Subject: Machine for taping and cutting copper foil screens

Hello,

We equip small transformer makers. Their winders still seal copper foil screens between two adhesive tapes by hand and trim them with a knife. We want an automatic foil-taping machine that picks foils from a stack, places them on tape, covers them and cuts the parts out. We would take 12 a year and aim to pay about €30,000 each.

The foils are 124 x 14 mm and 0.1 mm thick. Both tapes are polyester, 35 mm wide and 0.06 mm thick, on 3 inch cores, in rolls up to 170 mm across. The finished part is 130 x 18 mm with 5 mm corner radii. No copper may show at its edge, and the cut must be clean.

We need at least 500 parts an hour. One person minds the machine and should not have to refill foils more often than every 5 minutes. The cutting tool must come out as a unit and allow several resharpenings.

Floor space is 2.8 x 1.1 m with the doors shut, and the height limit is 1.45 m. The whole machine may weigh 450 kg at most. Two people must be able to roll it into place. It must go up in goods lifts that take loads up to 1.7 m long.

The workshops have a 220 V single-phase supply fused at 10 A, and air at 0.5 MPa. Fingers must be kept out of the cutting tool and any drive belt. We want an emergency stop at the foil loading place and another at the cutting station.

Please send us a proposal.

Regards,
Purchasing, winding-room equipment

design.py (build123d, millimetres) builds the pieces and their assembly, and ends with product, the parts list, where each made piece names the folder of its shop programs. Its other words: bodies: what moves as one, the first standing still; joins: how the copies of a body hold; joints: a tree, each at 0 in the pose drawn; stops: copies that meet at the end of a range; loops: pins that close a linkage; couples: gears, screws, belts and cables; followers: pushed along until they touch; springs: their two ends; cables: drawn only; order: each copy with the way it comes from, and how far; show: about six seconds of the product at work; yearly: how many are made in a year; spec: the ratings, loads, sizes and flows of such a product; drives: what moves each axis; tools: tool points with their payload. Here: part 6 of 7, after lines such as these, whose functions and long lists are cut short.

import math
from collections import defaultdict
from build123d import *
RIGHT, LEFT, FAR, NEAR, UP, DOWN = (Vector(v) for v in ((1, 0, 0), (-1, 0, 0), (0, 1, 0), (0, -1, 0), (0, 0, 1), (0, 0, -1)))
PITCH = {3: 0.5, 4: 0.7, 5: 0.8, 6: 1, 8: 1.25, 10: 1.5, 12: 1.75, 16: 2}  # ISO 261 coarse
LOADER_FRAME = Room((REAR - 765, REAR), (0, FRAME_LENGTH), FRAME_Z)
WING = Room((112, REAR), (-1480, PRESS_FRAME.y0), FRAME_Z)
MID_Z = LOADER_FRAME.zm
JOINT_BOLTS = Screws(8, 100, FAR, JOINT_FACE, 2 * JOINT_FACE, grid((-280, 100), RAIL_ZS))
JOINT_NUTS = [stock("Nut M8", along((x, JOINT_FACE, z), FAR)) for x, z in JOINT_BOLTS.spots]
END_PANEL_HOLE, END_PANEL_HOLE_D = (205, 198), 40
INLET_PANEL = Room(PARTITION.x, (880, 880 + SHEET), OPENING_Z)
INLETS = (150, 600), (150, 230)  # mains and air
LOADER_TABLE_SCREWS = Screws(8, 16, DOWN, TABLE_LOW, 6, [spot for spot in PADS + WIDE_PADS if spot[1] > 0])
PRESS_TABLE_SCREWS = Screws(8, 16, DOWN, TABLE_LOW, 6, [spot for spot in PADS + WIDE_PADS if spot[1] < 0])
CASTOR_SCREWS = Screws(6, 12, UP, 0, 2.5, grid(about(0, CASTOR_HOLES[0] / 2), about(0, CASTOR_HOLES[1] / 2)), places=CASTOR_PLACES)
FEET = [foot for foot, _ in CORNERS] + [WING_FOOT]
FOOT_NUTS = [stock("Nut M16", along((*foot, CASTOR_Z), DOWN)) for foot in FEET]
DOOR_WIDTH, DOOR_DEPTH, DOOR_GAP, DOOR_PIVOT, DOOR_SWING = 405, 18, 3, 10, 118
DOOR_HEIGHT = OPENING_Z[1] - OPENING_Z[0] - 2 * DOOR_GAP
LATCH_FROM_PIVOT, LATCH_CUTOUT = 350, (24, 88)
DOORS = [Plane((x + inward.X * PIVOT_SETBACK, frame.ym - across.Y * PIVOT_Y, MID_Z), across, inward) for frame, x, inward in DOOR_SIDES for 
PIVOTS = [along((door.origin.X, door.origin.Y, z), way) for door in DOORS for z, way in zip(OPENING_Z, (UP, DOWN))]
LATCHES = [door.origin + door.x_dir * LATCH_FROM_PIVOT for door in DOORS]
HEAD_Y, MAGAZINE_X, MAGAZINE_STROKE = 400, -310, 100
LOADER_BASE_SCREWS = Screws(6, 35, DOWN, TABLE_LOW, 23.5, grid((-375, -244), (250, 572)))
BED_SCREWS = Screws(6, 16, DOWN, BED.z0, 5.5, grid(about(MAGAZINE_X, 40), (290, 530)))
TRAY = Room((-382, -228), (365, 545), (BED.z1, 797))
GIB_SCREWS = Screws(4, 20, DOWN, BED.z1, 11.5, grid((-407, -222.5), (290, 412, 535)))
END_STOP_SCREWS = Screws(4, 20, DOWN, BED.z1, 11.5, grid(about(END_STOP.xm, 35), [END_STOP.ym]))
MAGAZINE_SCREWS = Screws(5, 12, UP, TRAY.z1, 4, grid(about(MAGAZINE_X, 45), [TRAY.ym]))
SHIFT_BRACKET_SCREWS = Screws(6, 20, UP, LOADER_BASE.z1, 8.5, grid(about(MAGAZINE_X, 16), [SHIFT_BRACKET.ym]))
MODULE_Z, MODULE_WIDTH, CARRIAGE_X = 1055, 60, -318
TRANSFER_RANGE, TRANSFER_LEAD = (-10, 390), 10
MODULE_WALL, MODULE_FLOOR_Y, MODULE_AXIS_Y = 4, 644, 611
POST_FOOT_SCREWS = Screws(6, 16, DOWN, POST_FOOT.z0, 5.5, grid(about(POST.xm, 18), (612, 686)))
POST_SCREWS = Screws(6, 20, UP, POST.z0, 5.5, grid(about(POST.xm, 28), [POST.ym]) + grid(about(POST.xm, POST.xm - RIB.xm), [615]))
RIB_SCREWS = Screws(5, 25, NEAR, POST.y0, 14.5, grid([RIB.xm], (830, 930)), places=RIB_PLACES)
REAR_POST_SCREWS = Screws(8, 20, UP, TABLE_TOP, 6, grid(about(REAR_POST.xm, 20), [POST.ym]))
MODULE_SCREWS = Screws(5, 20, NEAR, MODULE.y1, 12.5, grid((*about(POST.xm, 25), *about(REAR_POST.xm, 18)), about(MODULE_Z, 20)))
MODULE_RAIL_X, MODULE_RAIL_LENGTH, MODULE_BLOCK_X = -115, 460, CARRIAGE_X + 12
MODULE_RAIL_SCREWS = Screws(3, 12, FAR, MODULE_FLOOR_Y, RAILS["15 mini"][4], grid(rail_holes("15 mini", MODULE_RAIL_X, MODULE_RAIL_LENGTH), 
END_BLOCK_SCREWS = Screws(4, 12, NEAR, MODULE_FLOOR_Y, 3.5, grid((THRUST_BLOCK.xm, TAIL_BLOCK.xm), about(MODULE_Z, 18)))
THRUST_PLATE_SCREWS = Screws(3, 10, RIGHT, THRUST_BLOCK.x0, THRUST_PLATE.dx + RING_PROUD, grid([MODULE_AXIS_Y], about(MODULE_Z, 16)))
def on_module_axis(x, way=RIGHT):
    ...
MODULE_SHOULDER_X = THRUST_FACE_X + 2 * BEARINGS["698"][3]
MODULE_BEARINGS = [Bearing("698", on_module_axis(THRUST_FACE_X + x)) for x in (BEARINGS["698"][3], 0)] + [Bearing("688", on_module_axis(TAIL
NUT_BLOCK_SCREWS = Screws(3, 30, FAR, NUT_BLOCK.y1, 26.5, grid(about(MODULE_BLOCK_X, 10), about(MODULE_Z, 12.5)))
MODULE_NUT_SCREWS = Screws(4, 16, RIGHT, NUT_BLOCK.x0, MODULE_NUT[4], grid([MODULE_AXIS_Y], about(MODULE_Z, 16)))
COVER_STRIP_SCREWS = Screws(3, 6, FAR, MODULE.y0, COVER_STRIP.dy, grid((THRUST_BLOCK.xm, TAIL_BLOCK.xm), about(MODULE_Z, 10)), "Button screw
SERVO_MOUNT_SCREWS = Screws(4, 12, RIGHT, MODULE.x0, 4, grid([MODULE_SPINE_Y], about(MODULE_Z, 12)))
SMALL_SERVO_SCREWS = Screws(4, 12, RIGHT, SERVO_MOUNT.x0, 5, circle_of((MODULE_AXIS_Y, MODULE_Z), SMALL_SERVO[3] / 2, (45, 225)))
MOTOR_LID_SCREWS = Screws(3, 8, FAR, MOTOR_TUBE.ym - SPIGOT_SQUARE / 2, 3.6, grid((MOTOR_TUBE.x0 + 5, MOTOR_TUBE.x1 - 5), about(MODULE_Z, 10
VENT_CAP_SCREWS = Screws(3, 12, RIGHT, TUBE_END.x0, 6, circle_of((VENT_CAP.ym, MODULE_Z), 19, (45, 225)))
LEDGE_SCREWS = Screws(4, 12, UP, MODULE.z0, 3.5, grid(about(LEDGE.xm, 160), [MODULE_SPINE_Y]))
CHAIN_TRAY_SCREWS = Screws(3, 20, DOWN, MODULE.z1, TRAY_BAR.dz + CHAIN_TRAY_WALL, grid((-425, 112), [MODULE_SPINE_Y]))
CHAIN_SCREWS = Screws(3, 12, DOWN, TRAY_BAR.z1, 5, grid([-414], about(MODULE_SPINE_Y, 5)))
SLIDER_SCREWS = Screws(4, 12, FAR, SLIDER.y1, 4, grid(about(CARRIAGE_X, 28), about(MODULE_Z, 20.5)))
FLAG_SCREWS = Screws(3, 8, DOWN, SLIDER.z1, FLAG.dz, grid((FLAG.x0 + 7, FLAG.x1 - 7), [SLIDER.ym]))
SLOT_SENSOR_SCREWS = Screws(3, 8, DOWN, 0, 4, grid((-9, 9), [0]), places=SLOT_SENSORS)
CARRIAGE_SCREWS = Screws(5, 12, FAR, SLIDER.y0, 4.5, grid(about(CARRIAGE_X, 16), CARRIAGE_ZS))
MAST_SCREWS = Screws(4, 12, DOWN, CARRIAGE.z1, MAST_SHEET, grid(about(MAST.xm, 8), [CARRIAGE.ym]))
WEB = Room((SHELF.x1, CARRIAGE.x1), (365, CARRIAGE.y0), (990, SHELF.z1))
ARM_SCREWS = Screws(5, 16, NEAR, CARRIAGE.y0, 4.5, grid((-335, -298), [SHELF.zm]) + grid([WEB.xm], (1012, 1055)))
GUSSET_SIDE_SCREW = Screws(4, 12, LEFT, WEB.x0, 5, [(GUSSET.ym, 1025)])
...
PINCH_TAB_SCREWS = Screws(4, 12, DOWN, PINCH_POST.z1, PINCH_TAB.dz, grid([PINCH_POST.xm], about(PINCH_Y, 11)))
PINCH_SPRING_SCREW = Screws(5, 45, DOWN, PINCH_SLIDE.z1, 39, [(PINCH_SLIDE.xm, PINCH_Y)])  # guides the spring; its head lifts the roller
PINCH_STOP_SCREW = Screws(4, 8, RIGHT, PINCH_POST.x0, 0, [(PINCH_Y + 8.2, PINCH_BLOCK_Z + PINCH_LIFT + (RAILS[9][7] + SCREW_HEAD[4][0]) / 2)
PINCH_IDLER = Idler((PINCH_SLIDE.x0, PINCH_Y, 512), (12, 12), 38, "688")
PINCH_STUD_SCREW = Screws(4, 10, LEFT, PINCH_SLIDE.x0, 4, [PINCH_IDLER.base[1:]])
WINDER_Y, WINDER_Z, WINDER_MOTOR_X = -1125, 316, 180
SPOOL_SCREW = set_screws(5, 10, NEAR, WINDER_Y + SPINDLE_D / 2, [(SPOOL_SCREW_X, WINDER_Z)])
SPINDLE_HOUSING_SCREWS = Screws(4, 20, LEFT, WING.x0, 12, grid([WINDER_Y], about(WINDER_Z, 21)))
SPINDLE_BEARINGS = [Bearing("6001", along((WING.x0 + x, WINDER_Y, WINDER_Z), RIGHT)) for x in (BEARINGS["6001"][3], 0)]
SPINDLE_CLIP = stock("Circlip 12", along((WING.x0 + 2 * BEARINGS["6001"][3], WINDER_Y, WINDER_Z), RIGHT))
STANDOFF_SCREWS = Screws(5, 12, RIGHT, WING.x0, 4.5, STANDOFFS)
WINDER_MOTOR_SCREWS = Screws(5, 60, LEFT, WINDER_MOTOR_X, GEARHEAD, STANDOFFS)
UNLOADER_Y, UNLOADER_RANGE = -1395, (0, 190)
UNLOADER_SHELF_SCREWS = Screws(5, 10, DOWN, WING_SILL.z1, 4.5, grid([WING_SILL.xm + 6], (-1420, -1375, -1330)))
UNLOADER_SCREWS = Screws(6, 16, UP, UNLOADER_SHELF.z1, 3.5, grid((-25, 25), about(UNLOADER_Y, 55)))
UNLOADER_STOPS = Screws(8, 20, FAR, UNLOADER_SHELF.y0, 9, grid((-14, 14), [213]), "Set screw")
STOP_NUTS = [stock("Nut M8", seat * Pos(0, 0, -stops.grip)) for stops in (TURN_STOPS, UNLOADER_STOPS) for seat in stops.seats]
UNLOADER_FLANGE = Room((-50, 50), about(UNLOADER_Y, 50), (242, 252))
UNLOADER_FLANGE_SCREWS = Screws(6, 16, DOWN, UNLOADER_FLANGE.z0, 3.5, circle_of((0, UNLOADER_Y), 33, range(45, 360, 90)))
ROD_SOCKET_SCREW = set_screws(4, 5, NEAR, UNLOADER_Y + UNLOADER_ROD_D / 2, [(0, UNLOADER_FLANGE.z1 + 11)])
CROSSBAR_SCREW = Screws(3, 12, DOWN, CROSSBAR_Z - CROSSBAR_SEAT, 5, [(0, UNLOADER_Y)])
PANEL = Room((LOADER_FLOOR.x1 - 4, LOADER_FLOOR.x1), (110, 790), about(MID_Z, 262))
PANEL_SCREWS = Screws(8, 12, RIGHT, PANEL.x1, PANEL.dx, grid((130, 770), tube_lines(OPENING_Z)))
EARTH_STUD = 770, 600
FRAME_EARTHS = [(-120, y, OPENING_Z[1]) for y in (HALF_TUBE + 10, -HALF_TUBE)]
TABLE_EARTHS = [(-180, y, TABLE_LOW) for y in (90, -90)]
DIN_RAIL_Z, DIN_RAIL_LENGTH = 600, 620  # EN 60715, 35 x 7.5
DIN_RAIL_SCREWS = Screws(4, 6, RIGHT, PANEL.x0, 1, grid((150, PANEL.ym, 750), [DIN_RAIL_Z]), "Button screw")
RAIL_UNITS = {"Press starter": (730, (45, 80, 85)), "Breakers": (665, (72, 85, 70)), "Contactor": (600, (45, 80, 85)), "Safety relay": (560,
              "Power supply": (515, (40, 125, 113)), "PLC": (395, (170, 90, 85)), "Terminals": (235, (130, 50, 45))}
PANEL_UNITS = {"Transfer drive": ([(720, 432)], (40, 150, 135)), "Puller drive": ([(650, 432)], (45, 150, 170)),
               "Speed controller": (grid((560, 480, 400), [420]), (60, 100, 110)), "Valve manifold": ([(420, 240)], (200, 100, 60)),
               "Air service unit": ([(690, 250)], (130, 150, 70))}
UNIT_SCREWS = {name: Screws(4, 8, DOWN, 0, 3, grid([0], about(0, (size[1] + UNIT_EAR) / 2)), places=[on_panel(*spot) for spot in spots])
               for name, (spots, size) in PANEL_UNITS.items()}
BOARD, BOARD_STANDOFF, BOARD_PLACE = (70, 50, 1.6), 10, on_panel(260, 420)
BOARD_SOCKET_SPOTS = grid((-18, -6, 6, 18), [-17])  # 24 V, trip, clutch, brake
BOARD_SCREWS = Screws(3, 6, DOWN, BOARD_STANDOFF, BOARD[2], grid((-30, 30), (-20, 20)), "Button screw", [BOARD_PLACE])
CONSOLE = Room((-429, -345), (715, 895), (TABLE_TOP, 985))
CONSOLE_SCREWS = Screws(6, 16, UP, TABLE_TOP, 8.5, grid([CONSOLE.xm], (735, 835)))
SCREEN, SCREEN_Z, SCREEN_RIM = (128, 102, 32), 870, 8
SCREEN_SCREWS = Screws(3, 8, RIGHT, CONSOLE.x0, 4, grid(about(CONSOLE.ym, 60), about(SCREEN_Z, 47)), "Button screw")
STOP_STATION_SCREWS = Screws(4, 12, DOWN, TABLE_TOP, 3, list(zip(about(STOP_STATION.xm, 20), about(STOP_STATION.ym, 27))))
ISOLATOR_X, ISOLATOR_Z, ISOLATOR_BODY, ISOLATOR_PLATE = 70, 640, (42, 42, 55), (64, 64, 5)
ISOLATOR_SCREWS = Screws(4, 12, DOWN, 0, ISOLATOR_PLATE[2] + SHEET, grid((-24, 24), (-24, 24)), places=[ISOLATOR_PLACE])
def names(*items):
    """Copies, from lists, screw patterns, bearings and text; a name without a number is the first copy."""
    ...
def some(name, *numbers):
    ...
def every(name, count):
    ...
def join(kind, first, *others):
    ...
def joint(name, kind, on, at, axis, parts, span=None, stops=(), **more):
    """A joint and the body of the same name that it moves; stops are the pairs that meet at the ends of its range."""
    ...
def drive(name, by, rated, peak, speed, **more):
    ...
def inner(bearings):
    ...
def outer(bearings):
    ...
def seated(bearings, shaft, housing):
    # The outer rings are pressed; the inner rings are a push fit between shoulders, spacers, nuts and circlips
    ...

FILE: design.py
for k in range(1, 9):
    join("weld", f"Pad-{k}", f"Frame post-{k}")
    join("weld", f"Castor plate-{k}", f"Frame post-{k}" if k < 8 else "Press joint rail-1")
for first, others in {
        "Loader cross rail-3": "Door rail-2, Door rail-6, Wide pad-1", "Press cross rail-3": "Door rail-4, Door rail-8, Wide pad-3, Pad-10",
        "Press cross rail-2": "Wide pad-2, Pad-9, Wing top rail", "Press cross rail-1": "Wing front sill", "Door rail-5": "Pad-11, Pad-13",
        "Door rail-6": "Pad-12, Pad-14", "Loader floor": "Door rail-1, Door rail-5", "Press floor": "Door rail-3, Door rail-7",
        "Frame post-7": "Wing rail-1, Wing rail-2, Wing rear sill", "Wing post-1": "Wing top rail, Wing middle rail, Wing front sill, Wing tie-2, Wing tie-3",
        "Wing post-2": "Wing rail-1, Wing rail-2, Wing rear sill, Wing tie-2, Wing tie-3", "Wing tie-4": "Wing middle rail, Wing rail-1",
        "Wing tie-1, Wing end rail": "Wing front sill, Wing rear sill, Wing castor plate"}.items():
    join("weld", first, others)
for k, tube in enumerate(("Wing end rail", "Wing end rail", "Wing post-1", "Wing post-2"), 1):
    join("press", tube, f"Tube plug-{k}")
join("weld", "Frame earth stud-1", "Loader joint rail-2")
join("weld", "Frame earth stud-2", "Press joint rail-2")
for k in range(len(PIVOTS)):
    join("crimp", f"Rivet nut-{k + 1}", f"Door rail-{2 * (k // 4) + k % 2 + 1}")  # upset behind the wall, drawn without its bulge
join("rests", "Bin", "Press floor")
join("snap", list(RAIL_UNITS), "DIN rail")
for grommets, wall in (("Grommet", "Motor tube"), ("Panel grommet", "End panel"), (some("Table grommet", 1, 2, 3), "Loader table"), (some("Table grommet", 4, 5), "Press table")):
    join("snap", grommets, wall)

LATCH_BODIES = every("Front latch", 2) + every("Latch", 6)
for k, (door, point, latch) in enumerate(zip(DOORS, LATCHES, LATCH_BODIES), 1):
    joint(f"door {k}", "hinge", "frame", door.origin, door.y_dir, [f"Door-{k}", latch], (0, DOOR_SWING - 5 * (k == 4)),  # the fourth meets the loader frame
          [f"Door-{k}, Mullion-{(k + 1) // 2}"], after={f"latch {k}": 90}, holds_by="hand")
    joint(f"latch {k}", "hinge", f"door {k}", point, door.z_dir, f"Latch cam-{k}", holds_by=[latch, f"Latch cam-{k}"])
    join("snap", latch, f"Door-{k}")

joint("magazine", "slide", "frame", TRAY.place.position, FAR, ["Tray, Magazine, Shift rod, Rod nut", every("Foil stack", 2), every("Tray sleeve", 2), MAGAZINE_SCREWS],
      (-MAGAZINE_STROKE, 0), ["Tray, End stop", "Shift rod, Shift cylinder"], after={"lift": LIFT_RANGE[1]})
join("rests", every("Foil stack", 2), "Magazine")
drive("magazine", "Shift cylinder, Shift rod", 198, 245, 200)  # 25 bore at 0.5 MPa, in and out

joint("transfer", "slide", "frame", (MODULE_BLOCK_X, MODULE_FLOOR_Y - 5, MODULE_Z), RIGHT,
      ["Transfer block, Transfer nut, Nut block, Slider, Sensor flag, Carriage plate, Hose mast, Head shelf, Head web, Gusset, Rail guard, Lift rail, Lift cylinder",
       every("Dowel", 2), every("Ejector", 2), every("Flow control", 2), NUT_BLOCK_SCREWS, MODULE_NUT_SCREWS, SLIDER_SCREWS, FLAG_SCREWS, CARRIAGE_SCREWS,
       MAST_SCREWS, ARM_SCREWS, GUSSET_SIDE_SCREW, GUSSET_TOP_SCREW, EJECTOR_SCREWS, RAIL_GUARD_SCREW, LIFT_RAIL_SCREWS, LIFT_CYLINDER_SCREWS],
      TRANSFER_RANGE, ["Transfer nut, Transfer buffer-1", "Nut block, Transfer buffer-2"], after={"lift": LIFT_RANGE[1]})
joint("transfer screw", "hinge", "frame", on_module_axis(MODULE_SHOULDER_X).position, RIGHT,
      ["Transfer screw, Transfer lock nut, Transfer coupling, Transfer servo shaft", inner(MODULE_BEARINGS)])
seated(MODULE_BEARINGS[:2], "Transfer screw", "Thrust block")
seated(MODULE_BEARINGS[2:], "Transfer screw", "Tail block")
join("clamp", "Transfer coupling", "Transfer screw, Transfer servo shaft")
join("glue", "Transfer buffer-1", "Thrust block")
join("glue", "Transfer buffer-2", "Tail block")
join("press", every("Dowel", 2), "Slider")
drive("transfer", "Transfer servo, Transfer servo shaft", 180, 540, 500)  # 0.32 N m and 3000 rpm on a 10 mm lead
# On a foil the cups' bellows and sprung stems, which give 6 mm, take up the lift's last 4.5; they are drawn rigid
joint("lift", "slide", "transfer", (WEB.x1 + 4, LIFT_RAIL_Y, LIFT_BLOCK_Z), UP,
      ["Lift block, Lift rod, Lift plate, Turn bracket, Turn actuator", LIFT_PLATE_SCREWS, TURN_BRACKET_SCREWS, TURN_SCREWS, TURN_STOPS, STOP_NUTS[:2],
       some("Flow control", 3, 4)], LIFT_RANGE, ["Lift rod, Lift cylinder"] * 2)
drive("lift", "Lift cylinder, Lift rod", 206, 245, 300)
joint("turn", "hinge", "lift", (TURN_X, HEAD_Y, SUCTION_BAR.z1 + 18), UP, ["Turn table, Suction bar", every("Suction cup", 2), CUP_NUTS, SUCTION_BAR_SCREWS],
      TURN_RANGE, after={"lift": LIFT_RANGE[1]})
drive("turn", "Turn actuator, Turn table", 0.9, 0.9, 300)

# Only the puller sets the pitch, and the foil sensor before the die corrects it at each feed. The gearmotors peel the tapes off their rolls
# and stop short; the puller draws the rest while their couplings overrun. Each coupling is drawn as one piece
join("press", some("Dowel", 3, 4, 5, 6), "Loader table")
for k, (head, label) in enumerate(zip(TAPE_HEADS, ("feeder", "laminator")), 1):
    joint(label, "hinge", "frame", (ROLLER_MID_X, head.y, head.feed_z), RIGHT * head.side.Z,
          [f"Feed core-{k}, Roller cover-{k + 4}, Feed coupling-{k}, Small key-{k}, Gearmotor shaft-{k}", inner(head.bearings)])
    for n, bearing in enumerate(head.bearings, 1):
        seated([bearing], f"Feed core-{k}", f"{label.capitalize()} cheek-{n}")
    join("glue", f"Roller cover-{k + 4}", f"Feed core-{k}")
    join("clamp", f"Feed coupling-{k}", f"Feed core-{k}, Gearmotor shaft-{k}")
    drive(label, f"Gearhead-{k}, Gearmotor shaft-{k}", 8, 8, 90)
    joint(f"{label} nip", "slide", "frame", (ROLLER_MID_X, head.y, head.nip_z), head.side,
          [f"Yoke-{k}, Long axle-{k}, Floating joint-{k}, Nip rod-{k}", head.roller.spacers, inner(head.roller.bearings), head.axle_screw],
          (0, NIP_STROKE - SPARE_STROKE), [f"Roller cover-{k}, Roller cover-{k + 4}", f"Nip rod-{k}, Nip cylinder-{k}"])
    drive(f"{label} nip", f"Nip cylinder-{k}, Nip rod-{k}", 189, 245, 100)
    join("clamp", f"Reel collar-{k}", f"Reel hub-{k}")
    join("press", f"Cross pin-{k + 1}", f"Reel hub-{k}")
for k, (roller, label, on) in enumerate(zip(RUBBER_ROLLERS, ("feeder roller", "laminator roller", "follower roller", "outlet roller"),
                                            ("feeder nip", "laminator nip", "frame", "frame")), 1):
    joint(label, "hinge", on, (ROLLER_MID_X, roller.y, roller.z), RIGHT, [f"Roller core-{k}, Roller cover-{k}", outer(roller.bearings)])
    seated(roller.bearings, f"Long axle-{k}" if roller is not OUTLET_ROLLER else "Short axle", f"Roller core-{k}")
    join("glue", f"Roller cover-{k}", f"Roller core-{k}")

joint("puller", "slide", "frame", (0, PULLER_SLIDE.ym, PULLER_BED.z1 + 10), FAR,
      ["Puller block, Puller slide, Puller nut, Clamp frame-2, Clamp cylinder-2", PULLER_SLIDE_SCREWS, PULLER_NUT_SCREWS, CLAMP_SCREWS.names[2:], CLAMP_CYLINDER_SCREWS.names[2:]],
      (-PULLER_STROKE, 0), ["Puller slide, Long buffer", "Puller nut, Short buffer"])
joint("puller screw", "hinge", "frame", on_puller_axis(PULLER_SHOULDER_Y).position, FAR,
      ["Puller screw, Puller lock nut, Puller coupling, Puller servo shaft", PULLER_CLIP, inner(PULLER_BEARINGS)])
seated(PULLER_BEARINGS[:2], "Puller screw", "Fixed support")
seated(PULLER_BEARINGS[2:], "Puller screw", "Tail support")
join("snap", PULLER_CLIP, "Puller screw")
join("clamp", "Puller coupling", "Puller screw, Puller servo shaft")
join("glue", "Short buffer", "Fixed support")
join("glue", "Long buffer", "Tail support")
drive("puller", "Puller servo, Puller servo shaft", 1400, 4200, 250)  # 1.27 N m and 3000 rpm on a 5 mm lead; in use its drive limits the thrust to 150 N
for k, (place, label, on) in enumerate(zip(CLAMP_PLACES, ("fixed clamp", "moving clamp"), ("frame", "puller")), 1):
    joint(label, "slide", on, (0, place.position.Y, JAW.z1), UP, f"Jaw-{k}, Jaw pad-{k}, Clamp rod-{k}",
          (0, CLAMP_STROKE - SPARE_STROKE), [f"Jaw pad-{k}, Clamp frame-{k}", f"Clamp rod-{k}, Clamp cylinder-{k}"])
    join("glue", f"Jaw pad-{k}", f"Jaw-{k}")
    drive(label, f"Clamp cylinder-{k}, Clamp rod-{k}", 86, 100, 200)

joint("handwheel", "hinge", "frame", (COLUMN_X, PRESS_Y, TOP_SUPPORT.zm), UP, ["Height screw, Screw ring, Handwheel, Cross pin", RING_SCREW],
      [-360 * height / PITCH[16] for height in HEIGHT_RANGE[::-1]], after={"column screw 1": 180, "column screw 2": 180})
join("press", "Cross pin", "Handwheel, Height screw")
joint("press height", "slide", "frame", (COLUMN_X, COLUMN_YS[0], PRESS_HEAD.zm), UP,
      ["Press head, Limit screw, Top sensor, Back pane, Window pane, Ram gib, Crank cover, Clutch field, Brake field, Belt, Press motor, Motor bracket, Motor plate, "
       "Clamping lever, Guard plate, Front belt cover, Rear belt cover, Guard disc, Tool guard", every("Bearing cap", 2), every("Main bush", 2), every("Fixing rod", 2),
       every("Grease nipple", 3), BACK_PANE_SCREWS, RAM_GIB_SCREWS, TOOL_GUARD_SCREWS,
       CRANK_COVER_SCREWS, CAP_SCREWS, MOTOR_BRACKET_SCREWS, FIXING_ROD_SCREWS, FIXING_SET_SCREW, MOTOR_SCREWS, MOTOR_NUTS, GUARD_SCREWS, GUARD_PLATE_SCREWS, LUG_SCREWS, GUARD_DISC_SCREWS],
      HEIGHT_RANGE, ["Limit screw, Top support", "Press head, Height screw"])
for k, point in enumerate(COLUMN_CLAMPS, 1):
    joint(f"column screw {k}", "screw", "press height", point, RIGHT, f"Column screw-{k}", (0, 180), [f"Column screw-{k}, Column-{k}"], pitch=PITCH[8])
    join("press", f"Main bush-{k}", f"Bearing cap-{k}")
    join("press", f"Guide pillar-{k}, Die dowel-{k}", "Die shoe")
    join("press", f"Punch dowel-{k}", "Punch holder")
    join("glue", f"Pillar bush-{k}", "Punch holder")
join("glue", "Window pane", "Rear belt cover")
# The screws of the press, the shaft cap and all set screws go in with thread locker.
joint("crank", "hinge", "press height", (CRANK_X, PRESS_Y, CRANK_Z), NEAR,
      ["Crankshaft, Eccentric, Clutch rotor, Brake disc, Shaft cap, Flywheel spacer", every("Key", 3), inner(FLYWHEEL_BEARINGS), BRAKE_CLIP])
# Between strokes the flywheel runs free on the crank; for a stroke the clutch holds this joint
joint("flywheel", "hinge", "crank", (CRANK_X, PRESS_Y - BELT_PLANE, CRANK_Z), NEAR, ["Flywheel, Flywheel circlip, Clutch armature", outer(FLYWHEEL_BEARINGS), ARMATURE_SCREWS],
      holds_by=names("Clutch rotor, Clutch armature"))
seated(FLYWHEEL_BEARINGS, "Crankshaft", "Flywheel")
join("snap", "Flywheel circlip", "Flywheel")
join("press", "Eccentric", "Crankshaft")  # a light fit that centres it: the key drives it and the main bushes keep it in place
join("snap", BRAKE_CLIP, "Crankshaft")
joint("press motor", "hinge", "press height", MOTOR_PLACE.position, NEAR, ["Press motor shaft, Motor pulley", PULLEY_SCREW])
drive("crank", "Press motor, Press motor shaft", 11.8, 20, 1780, brake=True)  # 2.58 N m (4.4 at most) and 1370 rpm through the belt's 4.6:1; the clutch holds 30
joint("rod", "hinge", "crank", (CRANK_X, PRESS_Y, CRANK_Z - THROW), NEAR, "Connecting rod, Rod bush, Wrist bush, Cup nipple")
join("press", "Rod bush, Wrist bush", "Connecting rod")  # the wrist bush goes in on a sizing mandrel, which leaves it 12.03
joint("ram", "slide", "press height", RAM_WAY.place.position, UP,
      ["Ram, Wrist pin, Shank, Punch holder, Backing plate, Punch", every("Pillar bush", 2), every("Punch dowel", 2), PUNCH_SCREWS, SHANK_SCREW, SHANK_SET_SCREW],
      (0, 2 * THROW))
join("press", "Wrist pin", "Ram")
joint("stripper", "slide", "ram", (*STRIPPER_BOLTS[0], PUNCH_HOLDER.zm), UP, ["Stripper", every("Stripper bolt", 4)],
      (-STRIPPER_TRAVEL, -HEIGHT_RANGE[0]), ["Stripper bolt-1, Punch holder"])

# The waste web winds round the outlet rollers, then runs over the first guide roller, under the pinch roller, round the dancer roller
# and over the second guide roller straight to the spool. The low idler stands beside its line
joint("dancer", "slide", "frame", (*DANCER_RODS[0], DANCER.zm), UP,
      ["Dancer slider, Dancer stud, Pinch post, Pinch rail, Pinch tab", every("Ball bush", 2), BALL_BUSH_CLIPS, DANCER_STUD_SCREW, DANCER_IDLER.clip, inner(DANCER_IDLER.bearings),
       PINCH_POST_SCREWS, PINCH_RAIL_SCREWS, PINCH_TAB_SCREWS, PINCH_STOP_SCREW],
      DANCER_RANGE, ["Ball bush-1, Rod foot", "Ball bush-1, Stop collar-1"], holds_by="posed")  # the web carries it in use; without one it sinks to the foot
join("press", every("Ball bush", 2), "Dancer slider")
for k, bush in enumerate(every("Ball bush", 2)):
    join("snap", BALL_BUSH_CLIPS[k::2], bush)
joint("pinch", "slide", "dancer", (PINCH_POST.x0 - 3, PINCH_Y, PINCH_BLOCK_Z), UP,
      ["Pinch block, Pinch slide, Pinch stud", PINCH_SLIDE_SCREWS, PINCH_SPRING_SCREW, PINCH_STUD_SCREW, PINCH_IDLER.clip, inner(PINCH_IDLER.bearings)],
      (0, PINCH_LIFT), ["Pinch roller, Dancer roller", ["Pinch block", PINCH_STOP_SCREW]])
# Each idler's joint: the body it stands on, its stud, its roller and what else turns with that
IDLERS = {
    **{f"reel {k}": (head.reel, "frame", f"Reel stud-{k}", f"Reel hub-{k}", [some("Reel flange", 2 * k - 1, 2 * k), f"Reel collar-{k}, Tape roll-{k}, Cross pin-{k + 1}", head.flange_screws])
       for k, head in enumerate(TAPE_HEADS, 1)},
    **{f"guide roller {k}": (roller, "frame", f"Guide stud-{k}", f"Guide roller-{k}", [some("Guide ring", 2 * k - 1, 2 * k), GUIDE_RING_SCREWS.names[2 * k - 2:2 * k]])
       for k, roller in enumerate(GUIDE_ROLLERS, 1)},
    "outlet nip": (OUTLET_NIP, "frame", "Nip stud-1", "Nip roller-1", []), "low idler": (LOW_IDLER, "frame", "Nip stud-2", "Nip roller-2", []),
    "dancer roller": (DANCER_IDLER, "dancer", "Dancer stud", "Dancer roller", []), "pinch roller": (PINCH_IDLER, "pinch", "Pinch stud", "Pinch roller", [])}
for label, (idler, on, stud, roller, others) in IDLERS.items():
    joint(label, "hinge", on, idler.place.position, RIGHT, [roller, others, outer(idler.bearings)])
    seated(idler.bearings, stud, roller)
    join("snap", idler.clip, stud)
joint("winder", "hinge", "frame", (WING.x0, WINDER_Y, WINDER_Z), RIGHT,
      ["Winder spindle, Waste spool, Winder coupling, Small key-3, Gearmotor shaft-3", SPOOL_SCREW, SPINDLE_CLIP, inner(SPINDLE_BEARINGS)])
seated(SPINDLE_BEARINGS, "Winder spindle", "Spindle housing")
join("snap", SPINDLE_CLIP, "Winder spindle")
join("clamp", "Winder coupling", "Winder spindle, Gearmotor shaft-3")
drive("winder", "Gearhead-3, Gearmotor shaft-3", 0.5, 0.5, 90)  # the coupling slips there: 25 N at most on the web
# The parts leave by the chute
joint("unloader", "hinge", "frame", (0, UNLOADER_Y, UNLOADER_FLANGE.z0 - 30), UP,
      ["Unloader table, Unloader flange, Rod socket, Unloader rod, Crossbar", UNLOADER_FLANGE_SCREWS, ROD_SOCKET_SCREW, CROSSBAR_SCREW], UNLOADER_RANGE)
join("press", "Rod socket", "Unloader flange")
drive("unloader", "Unloader actuator, Unloader table", 7, 7, 120)

COUPLES = [
    {"follows": "transfer screw", "drive": "transfer", "ratio": -360 / TRANSFER_LEAD, "between": names("Transfer screw, Transfer nut"), "unit": True},
    {"follows": "puller screw", "drive": "puller", "ratio": -360 / PULLER_LEAD, "between": names("Puller screw, Puller nut"), "unit": True},
    {"follows": "press height", "drive": "handwheel", "ratio": -PITCH[16] / 360, "between": names("Press head, Height screw")},
    {"follows": "press motor", "drive": "crank", "between": names("Motor pulley, Flywheel"), "belt": "Belt-1"},
    {"follows": "feeder roller", "drive": "feeder", "between": some("Roller cover", 1, 5), "friction": True},
    {"follows": "laminator roller", "drive": "laminator", "between": some("Roller cover", 2, 6), "friction": True},
    {"follows": "follower roller", "drive": "laminator", "between": some("Roller cover", 3, 6), "friction": True},
    {"follows": "pinch roller", "drive": "dancer roller", "between": names("Pinch roller, Dancer roller"), "friction": True}]
SPRINGS = [
    *[{"copy": f"Stripper spring-{k}", "from": ["stripper", [x, y, STRIPPER.z1]], "to": ["ram", [x, y, PUNCH_HOLDER.z0]]} for k, (x, y) in enumerate(STRIPPER_BOLTS, 1)],
    *[{"copy": f"Drag spring-{k}", "from": ["frame", list(head.reel.base)], "to": ["frame", list(Vector(head.reel.base) + LEFT * DRAG_SPRING_FITTED)]}
      for k, head in enumerate(TAPE_HEADS, 1)],
    {"copy": "Pinch spring-1", "from": ["pinch", [PINCH_SLIDE.xm, PINCH_Y, PINCH_SLIDE.z1]], "to": ["dancer", [PINCH_SLIDE.xm, PINCH_Y, PINCH_TAB.z0]]}]


# ================================================================ the product: order of assembly
def put(way, travel, *items):
    """One step for each item, which comes from that side. An item is copies that go in together, or a group built aside."""
    steps = []
    for item in items:
        steps += [item] if isinstance(item, dict) else []
        steps.append({"put": ["@" + item["group"]] if isinstance(item, dict) else names(item), "from": list(way), "travel": travel})
    return steps


def fix(*patterns, part=slice(None), reach=15):
    """The steps that drive screws home."""
    steps = []
    for screws in patterns:
        by_way = defaultdict(list)
        for name, seat in list(zip(screws.names, screws.seats))[part]:
            by_way[tuple(round(v, 6) for v in Plane(seat).z_dir)].append(name)
        steps += [{"put": listed, "from": list(way), "travel": screws.length + reach} for way, listed in by_way.items()]
    return steps


def fix_inside(*patterns):
    """Screws that are driven from inside a cabinet, past its rails."""
    return fix(*patterns, reach=70)


def group(name, first, *steps):
    return {"group": name, "steps": [{"put": names(first)}, *[step for listed in steps for step in listed]]}


def fit_idler(label):
    idler, _, _, roller, _ = IDLERS[label]
    built = group(label, roller, put(-idler.way, 20, idler.bearings[0]), put(idler.way, 20, idler.bearings[1]))
    return put(idler.way, idler.length + 15, built) + put(idler.way, 15, idler.clip)


def rubber_roller(k):
    roller = RUBBER_ROLLERS[k - 1]
    return group(f"rubber roller {k}", f"Roller core-{k}", put(LEFT, 100, f"Roller cover-{k}", roller.bearings[0]), put(RIGHT, 20, roller.bearings[1]))


def fit_tape_head(k, cheek, *between):
    head = TAPE_HEADS[k - 1]
    feed = group(f"feed roller {k}", f"Feed core-{k}", put(LEFT, 130, f"Roller cover-{k + 4}", head.bearings[1]), put(RIGHT, 60, head.bearings[0]))
    yoke = group(f"yoke {k}", f"Yoke-{k}", put(-head.side, 50, rubber_roller(k), head.roller.spacers), put(LEFT, 170, f"Long axle-{k}"),
                 fix(head.axle_screw), put(head.side, 20, f"Floating joint-{k}"))
    stand = group(f"roller stand {k}", f"{cheek}-1", put(LEFT, 220, feed, yoke), *between, put(LEFT, 30, f"{cheek}-2"))
    return put(UP, 240, some("Dowel", 2 * k + 1, 2 * k + 2), stand) + fix_inside(head.cheek_screws)


def fit_tape_drive(k):
    head = TAPE_HEADS[k - 1]
    arm = group(f"reel arm {k}", f"Reel arm-{k}", put(LEFT, 20, f"Reel stud-{k}"), fix(head.reel_screw))
    hub = group(f"reel {k}", f"Reel hub-{k}", put(RIGHT, 20, head.reel.bearings[0], f"Reel flange-{2 * k - 1}"), fix(head.flange_screws),
                put(LEFT, 40, head.reel.bearings[1], f"Cross pin-{k + 1}"))
    return [*put(head.side, 120, f"Nip cylinder-{k}, Nip rod-{k}"), *fix(head.cylinder_screws), *put(FAR, 50, f"Small key-{k}"), *put(RIGHT, 30, f"Feed coupling-{k}"),
            *put(UP, 180, ("Feeder motor plate", "Laminator motor plate")[k - 1]), *fix_inside(head.motor_plate_screws),
            *put(RIGHT, 50, f"Gearmotor-{k}, Gearhead-{k}, Gearmotor shaft-{k}"), *fix(head.motor_screws), *put(UP, 120, arm), *fix(head.arm_screws),
            *put(UP, 140, f"Coupling guard-{k}"), *fix(head.guard_screws),
            *put(LEFT, 140, f"Drag spring-{k}", f"Drag washer-{k}", hub, head.reel.clip, f"Tape roll-{k}", f"Reel flange-{2 * k}", f"Reel collar-{k}")]


def fit_clamp(k):
    own = slice(2 * k - 2, 2 * k)
    clamp = group(f"clamp {k}", f"Clamp frame-{k}", put(RIGHT, 80, group(f"jaw {k}", f"Jaw-{k}", put(DOWN, 10, f"Jaw pad-{k}"))),
                  put(UP, 70, f"Clamp cylinder-{k}, Clamp rod-{k}"), fix(CLAMP_CYLINDER_SCREWS, part=own))
    return put(UP, 60, clamp) + fix(CLAMP_SCREWS, part=own)


def through_door(unit, y):
    return {"put": [unit], "path": [[-250, 0, 0], [0, 200 - y, 0], [-550, 0, 0]]}


def hang_door(k):
    door, pivots = DOORS[k - 1], some("Pivot screw", 2 * k - 1, 2 * k)
    screws = [{"put": [pivot], "path": [way * (DOOR_HEIGHT / 2), door.x_dir * LATCH_FROM_PIVOT, door.z_dir * -60]} for pivot, way in zip(pivots, (UP, DOWN))]
    cam = {"put": [f"Latch cam-{k}"], "turn": {"at": list(LATCHES[k - 1]), "axis": list(door.z_dir), "angle": 90}, "from": list(-door.z_dir), "travel": 60}
    return [*put(-door.z_dir, 60, f"Door washer-{k}", f"Door-{k}"), *screws, cam, *put(-door.z_dir, 40, LATCH_BODIES[k - 1])]


LOADER_WELDMENT = group(
    "loader frame", "Frame post-1", put(RIGHT, 50, every("Loader joint rail", 2), "Partition", "Frame post-3"),
    put(FAR, 50, "Frame earth stud-1", some("Door rail", 1, 2, 5, 6), some("Frame post", 2, 4), every("Loader cross rail", 2), "Inlet panel"),
    put(UP, 60, "Loader cross rail-3", every("Pad", 4) + ["Wide pad-1"]), put(LEFT, 50, "Mullion-1"), put(RIGHT, 50, "Mullion-3", some("Pad", 11, 12, 13, 14)),
    put(DOWN, 30, "Loader floor", every("Castor plate", 4)))
PRESS_WELDMENT = group(
    "press frame", "Frame post-6", put(RIGHT, 50, every("Press joint rail", 2), "Frame post-8"),
    put(NEAR, 50, some("Door rail", 3, 4, 7, 8), some("Frame post", 5, 7), every("Press cross rail", 2), "End panel",
        "Wing top rail, Wing middle rail, Wing front sill, Wing rail-1, Wing rail-2, Wing rear sill", "Wing end rail"),
    put(NEAR, 420, "Wing tie-4", every("Wing post", 2), some("Wing tie", 2, 3)),
    put(UP, 60, "Press cross rail-3", some("Pad", 5, 6, 7, 8, 9, 10) + some("Wide pad", 2, 3)), put(LEFT, 50, "Mullion-2"), put(RIGHT, 50, "Mullion-4"),
    put(DOWN, 50, "Wing tie-1", "Press floor", some("Castor plate", 5, 6, 7, 8), "Wing castor plate", "Frame earth stud-2"))
CRANK_HEAD = group(
    "press head", "Press head",
    put(LEFT, 130, group("ram", "Connecting rod", put(NEAR, 30, "Rod bush", "Wrist bush", "Eccentric"), put(LEFT, 20, "Cup nipple"),
                         put(DOWN, 40, "Ram"), put(NEAR, 50, "Wrist pin")), "Ram gib"),
    fix(RAM_GIB_SCREWS), put(NEAR, 220, group("crankshaft", "Crankshaft", put(DOWN, 15, "Key-1"))),
    *[put(way, 130, group(f"bearing cap {k}", f"Bearing cap-{k}", put(way, 55, f"Main bush-{k}"))) for k, way in ((1, NEAR), (2, FAR))],
    put(DOWN, 160, some("Key", 2, 3)), put(NEAR, 90, "Clutch field"), put(FAR, 60, "Brake field"), fix(CAP_SCREWS),
    put(FAR, 60, "Brake disc", BRAKE_CLIP), put(UP, 20, some("Grease nipple", 2, 3)),
    put(NEAR, 90, "Clutch rotor", "Guard plate"), fix(GUARD_PLATE_SCREWS),
    put(NEAR, 60, group("flywheel", "Flywheel", put(FAR, 35, FLYWHEEL_BEARINGS[0], "Flywheel circlip", "Flywheel spacer", FLYWHEEL_BEARINGS[1], "Clutch armature"),
                        fix(ARMATURE_SCREWS)), "Shaft cap"),
    put(LEFT, 20, "Crank cover"), fix(CRANK_COVER_SCREWS), put(UP, 70, "Top sensor"), put(RIGHT, 80, "Motor bracket"), fix(MOTOR_BRACKET_SCREWS))
UPPER_DIE = group(
    "upper die", "Punch holder", put(UP, 30, every("Pillar bush", 2), "Shank"), fix(SHANK_SCREW), put(DOWN, 50, every("Punch dowel", 2), "Backing plate", "Punch"),
    fix(PUNCH_SCREWS), put(DOWN, 40, every("Stripper spring", 4), "Stripper"), put(UP, 75, every("Stripper bolt", 4)))
# The die is screwed down with the punch standing in it, and the shoe with the shank in the ram
DIE_SET = group(
    "die set", "Die shoe", put(UP, 120, every("Die dowel", 2), "Die", every("Guide pillar", 2)), put(LEFT, 20, "Die stop"), fix(DIE_STOP_SCREWS),
    put(RIGHT, 20, "Gap plate"), fix(GAP_PLATE_SCREWS),
    put(DOWN, 25, every("Strip sensor", 2)),
    put(UP, 120, group("die holder", "Die holder", put(UP, 20, "Nozzle bracket", "Setting block", every("Strip guide", 4)), fix(NOZZLE_SCREW, SETTING_BOLT, STRIP_GUIDE_SCREWS))),
    fix(DIE_HOLDER_SCREWS), put(UP, 120, UPPER_DIE), fix(DIE_SCREWS))
PRESS_DRIVE = group(
    "press motor", "Motor plate", put(LEFT, 20, every("Fixing rod", 2)), fix(FIXING_ROD_SCREWS), put(RIGHT, 30, "Press motor, Press motor shaft"),
    fix(MOTOR_SCREWS), [{"put": [nut], "path": [[11, 0, 0], [0, 0, z - MOTOR_Z]]} for nut, (_, z) in zip(MOTOR_NUTS, MOTOR_SCREWS.spots)],
    put(NEAR, 60, "Back pane", "Motor pulley"), fix(BACK_PANE_SCREWS, PULLEY_SCREW))
PRESS = group(
    "press", "Press base", put(UP, 50, "Bolster", "Rear guard"), fix(REAR_GUARD_SCREWS), put(UP, 160, every("Column", 2)), fix(COLUMN_FOOT_SCREWS),
    put(UP, 420, DIE_SET, CRANK_HEAD), fix(SHANK_SET_SCREW), fix(DIE_SHOE_SCREWS, reach=100), put(RIGHT, 30, every("Column screw", 2)),
    [{"put": ["Tool guard-1"], "path": [[-20, 0, 0], [0, 0, 40], [-190, 0, 0]]}], fix(*TOOL_GUARD_SCREWS), put(NEAR, 90, "Grease nipple"),
    put(UP, 100, "Height screw", "Top support"), fix(TOP_SUPPORT_SCREWS), put(UP, 130, "Limit screw", "Screw ring"), fix(RING_SCREW), put(UP, 40, "Handwheel"),
    put(LEFT, 70, "Cross pin"), put(RIGHT, 80, PRESS_DRIVE), put(FAR, 100, "Clamping lever"), fix(FIXING_SET_SCREW),
    [{"put": ["Belt-1"], "in_place": "wound"}],  # an endless belt, laid on with the motor slid in
    put(NEAR, 60, group("rear belt cover", "Rear belt cover", put(FAR, 50, "Window pane"))),
    put(-BELT_LINE, 160, "Front belt cover"), put(FAR, 18, *GUARD_SCREWS.names), fix(*LUG_SCREWS),
    put(NEAR, 20, "Guard disc"), fix(GUARD_DISC_SCREWS))
PULLER_SCREW = group(
    "puller screw", "Puller screw, Puller nut", put(NEAR, 300, "Puller slide"), fix(PULLER_NUT_SCREWS),
    put(FAR, 90, group("fixed support", "Fixed support", put(NEAR, 20, "Short buffer")), *PULLER_BEARINGS[:2], "Support cover"), fix(SUPPORT_COVER_SCREWS),
    put(FAR, 60, "Puller lock nut", "Puller coupling"),
    put(NEAR, 50, group("tail support", "Tail support", put(FAR, 20, PULLER_BEARINGS[2], "Long buffer")), PULLER_CLIP))

PULLER = group(
    "puller", "Puller bed", put(UP, 30, "Puller rail", "Sensor-4"), fix(PULLER_RAIL_SCREWS), fix(SENSOR_SCREWS, part=slice(6, 8)), put(FAR, 180, "Puller block"),
    put(UP, 70, PULLER_SCREW), fix(SUPPORT_SCREWS, PULLER_SLIDE_SCREWS), fit_clamp(2),
    put(FAR, 20, "Servo plate"), fix(SERVO_PLATE_SCREWS), put(FAR, 50, "Puller servo, Puller servo shaft"), fix(LARGE_SERVO_SCREWS),
    put(UP, 220, "Puller guard"), fix(PULLER_GUARD_SCREWS))
MAGAZINE_UNIT = group(
    "magazine", "Loader base", put(UP, 20, "Magazine bed", "Shift bracket"), fix(BED_SCREWS, SHIFT_BRACKET_SCREWS), put(FAR, 200, "Shift cylinder, Shift rod"),
    put(NEAR, 360, "Nose nut", "Rod nut", group("tray", "Tray", put(UP, 20, every("Tray sleeve", 2), "Magazine"), fix(MAGAZINE_SCREWS))),
    put(UP, 90, "Front gib", "Rear gib", "End stop", "Sensor-3", every("Foil stack", 2)), fix(GIB_SCREWS, END_STOP_SCREWS), fix(SENSOR_SCREWS, part=slice(4, 6)),
    put(UP, 100, group("front post", "Front post", put(NEAR, 20, every("Post rib", 2)), fix(RIB_SCREWS), put(DOWN, 20, "Post foot"), fix(POST_SCREWS))), fix(POST_FOOT_SCREWS))
TRANSFER_SCREW = group(
    "transfer screw", "Transfer screw, Transfer nut", put(RIGHT, 490, "Nut block"), fix(MODULE_NUT_SCREWS),
    put(LEFT, 60, group("thrust block", "Thrust block", put(RIGHT, 20, "Transfer buffer-1")), *MODULE_BEARINGS[:2], "Thrust plate"), fix(THRUST_PLATE_SCREWS),
    put(LEFT, 40, "Transfer lock nut", "Transfer coupling"), put(RIGHT, 30, group("tail block", "Tail block", put(LEFT, 20, MODULE_BEARINGS[2], "Transfer buffer-2"))))
MODULE_UNIT = group(
    "transfer module", "Module base", put(NEAR, 70, "Transfer rail"), fix(MODULE_RAIL_SCREWS), put(LEFT, 160, "Transfer block"),
    put(NEAR, 70, TRANSFER_SCREW), fix(END_BLOCK_SCREWS, NUT_BLOCK_SCREWS), put(LEFT, 30, "Servo mount"), fix(SERVO_MOUNT_SCREWS),
    put(LEFT, 40, "Transfer servo, Transfer servo shaft"), fix(SMALL_SERVO_SCREWS), put(LEFT, 130, "Motor tube", "Tube end", "Vent cap"), put(FAR, 20, "Grommet"),
    put(NEAR, 20, "Motor lid", "Cover strip", "Slider"), put(DOWN, 30, "Module ledge"), put(UP, 30, every("Slot sensor", 2), "Tray bar", "Chain tray"),
    fix(VENT_CAP_SCREWS, MOTOR_LID_SCREWS, COVER_STRIP_SCREWS, SLIDER_SCREWS, LEDGE_SCREWS, SLOT_SENSOR_SCREWS, CHAIN_TRAY_SCREWS),
    put(NEAR, 40, "Sensor flag"), put(UP, 30, "Cable chain"), fix(FLAG_SCREWS, CHAIN_SCREWS))
TURN_UNIT = group(
    "turn unit", "Turn actuator, Turn table", fix(TURN_STOPS), put(NEAR, 30, STOP_NUTS[:2]), put(UP, 20, "Turn bracket"), put(DOWN, 30, "Suction bar", every("Suction cup", 2)),
    put(UP, 100, CUP_NUTS), fix(TURN_SCREWS, SUCTION_BAR_SCREWS), put(FAR, 20, some("Flow control", 3, 4)))
PICK_HEAD = group(
    "pick-and-place head", "Head web", put(LEFT, 20, "Gusset", group("shelf", "Head shelf", put(UP, 20, every("Ejector", 2)), fix(EJECTOR_SCREWS))),
    put(FAR, 20, "Carriage plate"), fix(ARM_SCREWS, GUSSET_SIDE_SCREW, GUSSET_TOP_SCREW), put(RIGHT, 20, "Lift rail"), fix(LIFT_RAIL_SCREWS),
    put(DOWN, 50, "Lift block"), put(RIGHT, 20, "Lift plate"), fix(LIFT_PLATE_SCREWS), put(UP, 160, "Lift cylinder, Lift rod", "Hose mast"),
    fix(LIFT_CYLINDER_SCREWS, MAST_SCREWS), put(RIGHT, 160, every("Flow control", 2), TURN_UNIT), put(NEAR, 40, "Rail guard"), fix(TURN_BRACKET_SCREWS, RAIL_GUARD_SCREW))
OUTLET = group(
    "outlet stand", "Outlet post-1", put(RIGHT, 20, group("nip arm", "Nip arm", put(RIGHT, 20, "Nip stud-1"), fix(OUTLET_NIP_SCREW), fit_idler("outlet nip"))),
    fix(NIP_ARM_SCREWS), put(RIGHT, 130, "Short axle", OUTLET_ROLLER.spacers[0], rubber_roller(4), OUTLET_ROLLER.spacers[1], "Outlet post-2"),
    put(FAR, 20, "Hose saddle"), fix(OUTLET_AXLE_SCREWS, HOSE_SADDLE_SCREW))
PINCH = group(
    "pinch unit", "Pinch post", put(LEFT, 20, "Pinch rail"), fix(PINCH_RAIL_SCREWS), put(UP, 60, "Pinch block"), fix(PINCH_STOP_SCREW),
    put(LEFT, 30, group("pinch slide", "Pinch slide", put(LEFT, 20, "Pinch stud"), fix(PINCH_STUD_SCREW))), put(UP, 40, "Pinch spring", "Pinch tab"),
    fix(PINCH_SLIDE_SCREWS, PINCH_TAB_SCREWS, PINCH_SPRING_SCREW), fit_idler("pinch roller"))
WINDER = group(
    "winder", "Winder plate", put(RIGHT, 30, group("spindle housing", "Spindle housing", put(LEFT, 25, *SPINDLE_BEARINGS)), every("Motor standoff", 4)),
    put(LEFT, 60, "Winder spindle", "Rod foot"), fix(SPINDLE_HOUSING_SCREWS, STANDOFF_SCREWS, ROD_FOOT_SCREWS),
    put(RIGHT, 70, SPINDLE_CLIP), put(FAR, 60, "Small key-3"), put(RIGHT, 70, "Winder coupling", "Gearmotor-3, Gearhead-3, Gearmotor shaft-3"), fix(WINDER_MOTOR_SCREWS),
    put(LEFT, 60, "Waste spool"), fix(SPOOL_SCREW))
DANCER_UNIT = group(
    "dancer", "Dancer slider", put(UP, 35, every("Ball bush", 2), BALL_BUSH_CLIPS[:2]), put(DOWN, 15, BALL_BUSH_CLIPS[2:]),
    put(LEFT, 20, "Dancer stud"), fix(DANCER_STUD_SCREW), fit_idler("dancer roller"), put(UP, 60, PINCH), fix(PINCH_POST_SCREWS))
GUIDES = group(
    "guide rollers", "Roller plate", put(LEFT, 20, every("Guide stud", 2)), fix(GUIDE_STUD_SCREWS), fit_idler("guide roller 1"), fit_idler("guide roller 2"),
    put(LEFT, 90, some("Guide ring", 1, 3), some("Guide ring", 2, 4)), fix(GUIDE_RING_SCREWS))
UNLOADER = group(
    "unloader", "Unloader shelf", put(UP, 40, "Unloader actuator, Unloader table", "Unloader flange", "Rod socket", "Unloader rod", "Crossbar"),
    fix(UNLOADER_SCREWS, UNLOADER_FLANGE_SCREWS, ROD_SOCKET_SCREW, CROSSBAR_SCREW, UNLOADER_STOPS), put(NEAR, 30, STOP_NUTS[2:]),
    put(FAR, 20, some("Flow control", 5, 6)))
CONSOLE_UNIT = group(
    "console", "Console", put(UP, 50, "Stop button"), [{"put": ["Button nut-1"], "path": [[0, 0, SCREEN_Z - CONSOLE.z1], [-CONSOLE.dx, 0, 0]]}],
    put(LEFT, 40, "Touch screen"), fix(SCREEN_SCREWS))

ORDER = [
    LOADER_WELDMENT, {"put": ["@loader frame"]}, *put(NEAR, 100, PRESS_WELDMENT, every("Crush sleeve", 4), every("Joint washer", 4)),
    *fix(JOINT_BOLTS), *put(FAR, 30, some("Joint washer", 5, 6, 7, 8), JOINT_NUTS),
    *put(DOWN, 30, *[f"Castor fork-{k}, Castor wheel-{k}" for k in range(1, len(FEET) + 1)]), *fix(CASTOR_SCREWS),
    *put(DOWN, 100, *[group(f"foot {k}", f"Foot-{k}", put(UP, 110, nut)) for k, nut in enumerate(FOOT_NUTS, 1)]),
    *put(LEFT, 20, "Tube plug-1"), *put(RIGHT, 20, "Tube plug-2"), *put(UP, 40, some("Tube plug", 3, 4)), *put(FAR, 20, "Panel grommet"),
    *put(UP, 30, every("Rivet nut", len(PIVOTS))[::2]), *put(DOWN, 30, every("Rivet nut", len(PIVOTS))[1::2]),
    group("panel", "Electrical panel", put(LEFT, 30, "DIN rail", "Earth stud", every("Board standoff", 4), "Trip board"), fix(DIN_RAIL_SCREWS, BOARD_SCREWS)),
    {"put": ["@panel"], "turn": {"at": [PANEL.x0, PANEL.y0, MID_Z], "axis": list(UP), "angle": 90}, "from": list(LEFT), "travel": LOADER_FRAME.dx},
    *fix(PANEL_SCREWS), *[through_door(f"{name}-1", y) for name, (y, _) in RAIL_UNITS.items()],
    *[through_door(f"{name}-{k}", y) for name, (spots, _) in PANEL_UNITS.items() for k, (y, _) in enumerate(spots, 1)], *fix(*UNIT_SCREWS.values()),
    *put(UP, 50, group("loader table", "Loader table", put(DOWN, 20, "Earth stud-2", some("Table grommet", 1, 2, 3))),
         group("press table", "Press table", put(DOWN, 20, "Earth stud-3", some("Table grommet", 4, 5)))),
    *fix(LOADER_TABLE_SCREWS, PRESS_TABLE_SCREWS),
    *put(UP, 100, PRESS), *fix_inside(PRESS_BASE_SCREWS), *put(UP, 550, PULLER), *fix(PULLER_BED_SCREWS), *put(NEAR, 150, OUTLET), *fix_inside(OUTLET_POST_SCREWS),
    *put(DOWN, 60, "Chute", group("part counter", "Counter mount", put(RIGHT, 20, "Part counter"), fix(COUNTER_SCREW))), *fix_inside(CHUTE_SCREWS, COUNTER_MOUNT_SCREWS),
    *put(UP, 100, every("Track leg", 3), "Track"), *fix_inside(TRACK_LEG_SCREWS), *fix(TRACK_SCREWS), *fit_clamp(1),
    *fit_tape_head(1, "Feeder cheek", put(LEFT, 160, "Bridge")), *fix(BRIDGE_SCREWS), *fit_tape_drive(1),
    *fit_tape_head(2, "Laminator cheek", put(LEFT, 170, "Long axle-3", FOLLOWER.spacers[1], rubber_roller(3), FOLLOWER.spacers[0])), *fix(FOLLOWER_SCREWS), *fit_tape_drive(2),
    *put(UP, 100, MAGAZINE_UNIT, "Rear post"), *put(DOWN, 60, every("Nut bar", 2)), *fix(LOADER_BASE_SCREWS), *fix_inside(REAR_POST_SCREWS),
    *put(NEAR, 60, MODULE_UNIT), *fix(MODULE_SCREWS),
    *put(UP, 400, PICK_HEAD), *put(NEAR, 40, every("Dowel", 2)), *fix(CARRIAGE_SCREWS),
    *put(UP, 400, CONSOLE_UNIT), *fix_inside(CONSOLE_SCREWS), *put(UP, 550, "Stop station"), *fix(STOP_STATION_SCREWS, reach=60),
    *put(LEFT, 220, WINDER), *fix(WINDER_PLATE_SCREWS),
    *put(UP, 420, every("Tension rod", 3)), *fix(ROD_LOW_SCREWS),
    *put(UP, 350, *[group(f"sensor clamp {k}", f"Sensor clamp-{k}", put(DOWN, 20, f"Sensor-{k}"), fix(SENSOR_SCREWS, part=slice(2 * k - 2, 2 * k)),
                          fix(SENSOR_CLAMP_SCREWS, part=slice(k - 1, k))) for k in (2, 1)],
         DANCER_UNIT, every("Stop collar", 2), "Rod head"), *fix(DANCER_COLLAR_SCREWS, ROD_HEAD_SCREWS, ROD_TOP_SCREWS),
    *put(LEFT, 60, GUIDES, group("idler plate", "Idler plate", put(LEFT, 20, "Nip stud-2"), fix(LOW_IDLER_SCREW), fit_idler("low idler"))),
    *fix(ROLLER_PLATE_SCREWS, IDLER_PLATE_SCREWS), *put(UP, 60, UNLOADER), *fix(UNLOADER_SHELF_SCREWS),
    *put(FAR, 50, every("Gland", 2), "Isolator handle"), *put(NEAR, 30, every("Gland nut", 2), "Isolator"), *fix(ISOLATOR_SCREWS),
    {"put": ["Bin-1"], "path": [[0, 0, 40], [-420, 0, 0]]},
    *[step for k in range(len(DOORS), 0, -1) for step in hang_door(k)]]

# ================================================================ the product: cables and hoses
# Supply rails
#   220 V, 10 A: mains lead, isolator, breakers. One breaker feeds the 24 V supply; the contactor feeds the drives and the press starter.
#   Earth: a stud each on the panel, both frames and both tables; the motors have theirs in their cables.
#   24 V, 5 A: power supply to safety relay, PLC, valves (0.4 A), sensors (0.3 A) and touch screen; the trip board (1.8 A) only through the safety relay.
#   Air, 0.5 MPa: service unit with its dump valve, then the manifold.
# Drivers and inputs
#   Transfer and puller servos: their drives (2.7 and 7.8 A peak), by one cable each for motor and encoder; pulses come from the PLC.
#   Feeder, laminator and winder gearmotors: a speed controller each (0.3 A). Press motor: its own starter (2.7 A), which the PLC switches.
#   Clutch (1.17 A) and the brake's release coil (0.63 A): the trip board, which the PLC switches.
#   Cylinders, rotary actuators and ejectors: a valve each. Their switches and the sensors: PLC inputs, by way of the terminals.
#   Both stop buttons: the safety relay, which drops the contactor and the dump valve, tells the PLC,
#   and cuts the trip board's supply, so that the clutch opens and the spring-applied brake closes.
# Inside the cabinets the cables lie in ducts and are tied at each grommet; ducts, ties and plugs are left out
CABLES = []
LEAD, HOSE = "dark grey rubber", "#dfe8f0 plastic"
TRUNK_X, LANE = 30, 6


def cable(d, finish, *route):
    """A cable by its corners, rounded to 3.5 diameters or to a corner's fourth figure. A body's name holds for the corners after it."""
    body, corners = "frame", []
    for item in route:
        if isinstance(item, str):
            body = item
        else:
            corners.append((body, Vector(item[:3]), item[3] if len(item) > 3 else 3.5 * d))
    ways = [(b[1] - a[1]).normalized() for a, b in zip(corners, corners[1:])]
    through = [[*corners[0][:2], ways[0]]]
    for (body, point, radius), before, after in zip(corners[1:], ways, ways[1:]):
        setback = radius * math.tan(math.radians(before.get_angle(after)) / 2)
        through += [[body, point - before * setback, before], [body, point + after * setback, after]]
    CABLES.append({"d": d, "finish": finish, "through": through + [[*corners[-1][:2], ways[-1]]]})


def socket(name, dy=0, dz=0, k=0):
    """A point on the face of a control unit."""
    (y, z), size = ((RAIL_UNITS[name][0], DIN_RAIL_Z), RAIL_UNITS[name][1]) if name in RAIL_UNITS else (PANEL_UNITS[name][0][k], PANEL_UNITS[name][1])
    return PANEL.x0 - size[2], y + dy, z + dz


def out_of(point):
    """From a socket to the next free lane in front of the panel."""
    return point, (TRUNK_X - LANE * (len(CABLES) % 16), *point[1:])


def link(first, second, d=3):
    x = min(first[0], second[0], PANEL.x0 - 115) - 20 - LANE * (len(CABLES) % 4)
    cable(d, LEAD, first, (x, *first[1:]), (x, *second[1:]), second)


def valve(k, side=0):
    return out_of(socket("Valve manifold", 18 * k - 81, 12 * side))


def terminal(k):
    return out_of(socket("Terminals", 11 * (k % 10) - 55, 11 * (k // 10)))


def air_line(k, side):
    """The start of an air drive's two hoses (side 1 and -1) and of the lead to its switches (side 0)."""
    return (4, HOSE, *valve(k, side)) if side else (3, LEAD, *terminal(7 + k))


def into_elbow(port):
    """The last corners of a hose, down into the flow control on that port."""
    out, length = FLOW_ELBOW
    return [tuple((port * Pos(length + up, 0, out + back)).position) for up, back in ((16, 35), (16, 0), (0, 0))]


def up_through(hole, dx, dy, z):
    return (hole[0] + dx, hole[1] + dy, 675), (hole[0] + dx, hole[1] + dy, z)


def to_press_frame(z=480):
    return [(TRUNK_X - LANE * (len(CABLES) % 16), y, z) for y in (70, -70)]


def to_wing(dx, dz, y):
    return *to_press_frame(300), *[(END_PANEL_HOLE[0] + dx, at, END_PANEL_HOLE[1] + dz) for at in (-800, y)]


BOARD_SOCKETS = [tuple((BOARD_PLACE * Pos(x, y, BOARD_STANDOFF + 12)).position) for x, y in BOARD_SOCKET_SPOTS]
(MAINS_X, MAINS_Z), (AIR_X, AIR_Z), ISOLATOR_BACK = *INLETS, INLET_PANEL.y0 - ISOLATOR_BODY[2]
cable(12, LEAD, (MAINS_X, 930, MAINS_Z), (MAINS_X, 780, MAINS_Z), (ISOLATOR_X, 780, ISOLATOR_Z + 10), (ISOLATOR_X, ISOLATOR_BACK, ISOLATOR_Z + 10))
cable(12, HOSE, (AIR_X, 930, AIR_Z), (AIR_X, 845, AIR_Z), (205, 790, AIR_Z), (205, 755, AIR_Z))
cable(8, HOSE, (215, 625, 240), (215, 520, 240))
cable(3, "green rubber", (ISOLATOR_X, ISOLATOR_BACK, ISOLATOR_Z - 14), (ISOLATOR_X, 795, ISOLATOR_Z - 14), (ISOLATOR_X, *EARTH_STUD), (PANEL.x0 - 12, *EARTH_STUD))
cable(3, "green rubber", (PANEL.x0 - 12, *EARTH_STUD), (100, *EARTH_STUD), (100, EARTH_STUD[0], 655), (100, 290, 655), (100, 290, DIN_RAIL_Z - 12), socket("Terminals", 55, -12))
for k, (x, y, z) in enumerate(FRAME_EARTHS + TABLE_EARTHS):
    start = socket("Terminals", 11 * k - 55, -12)
    cable(3, "green rubber", start, (x, *start[1:]), (x, 130, 500), (x, y, 500), (x, y, z - 12))
MAINS_IN = socket("Breakers", 25)
cable(4, LEAD, (ISOLATOR_X - 12, ISOLATOR_BACK, ISOLATOR_Z - 12), (ISOLATOR_X - 12, 760, ISOLATOR_Z - 12), (ISOLATOR_X - 12, *MAINS_IN[1:]), MAINS_IN)
link(socket("Breakers", -20), socket("Contactor"), 4)
link(socket("Breakers", 0, 18), socket("Power supply", 0, 28))
link(socket("Contactor", 0, 15), socket("Safety relay", 0, 15))
link(socket("Power supply"), socket("Safety relay"))
link(socket("Power supply", 0, 14), socket("PLC", 70, 14))
link(socket("PLC", -60), socket("Terminals", 60, 10), 5)
link(socket("Safety relay", -6, -27), BOARD_SOCKETS[0])
link(socket("Safety relay", -6, -9), socket("PLC", 70, -9))
link(socket("Contactor", 14, 7), socket("Press starter", -10, 7), 4)
link(socket("PLC", 50, 22), socket("Press starter", 0, 22))
link(socket("PLC", -55, -18), BOARD_SOCKETS[1])
link(socket("PLC", -35, -18), socket("Valve manifold", -95, 24), 5)
cable(3, LEAD, *out_of(socket("Safety relay", 0, -20)), *out_of(socket("Air service unit"))[::-1])
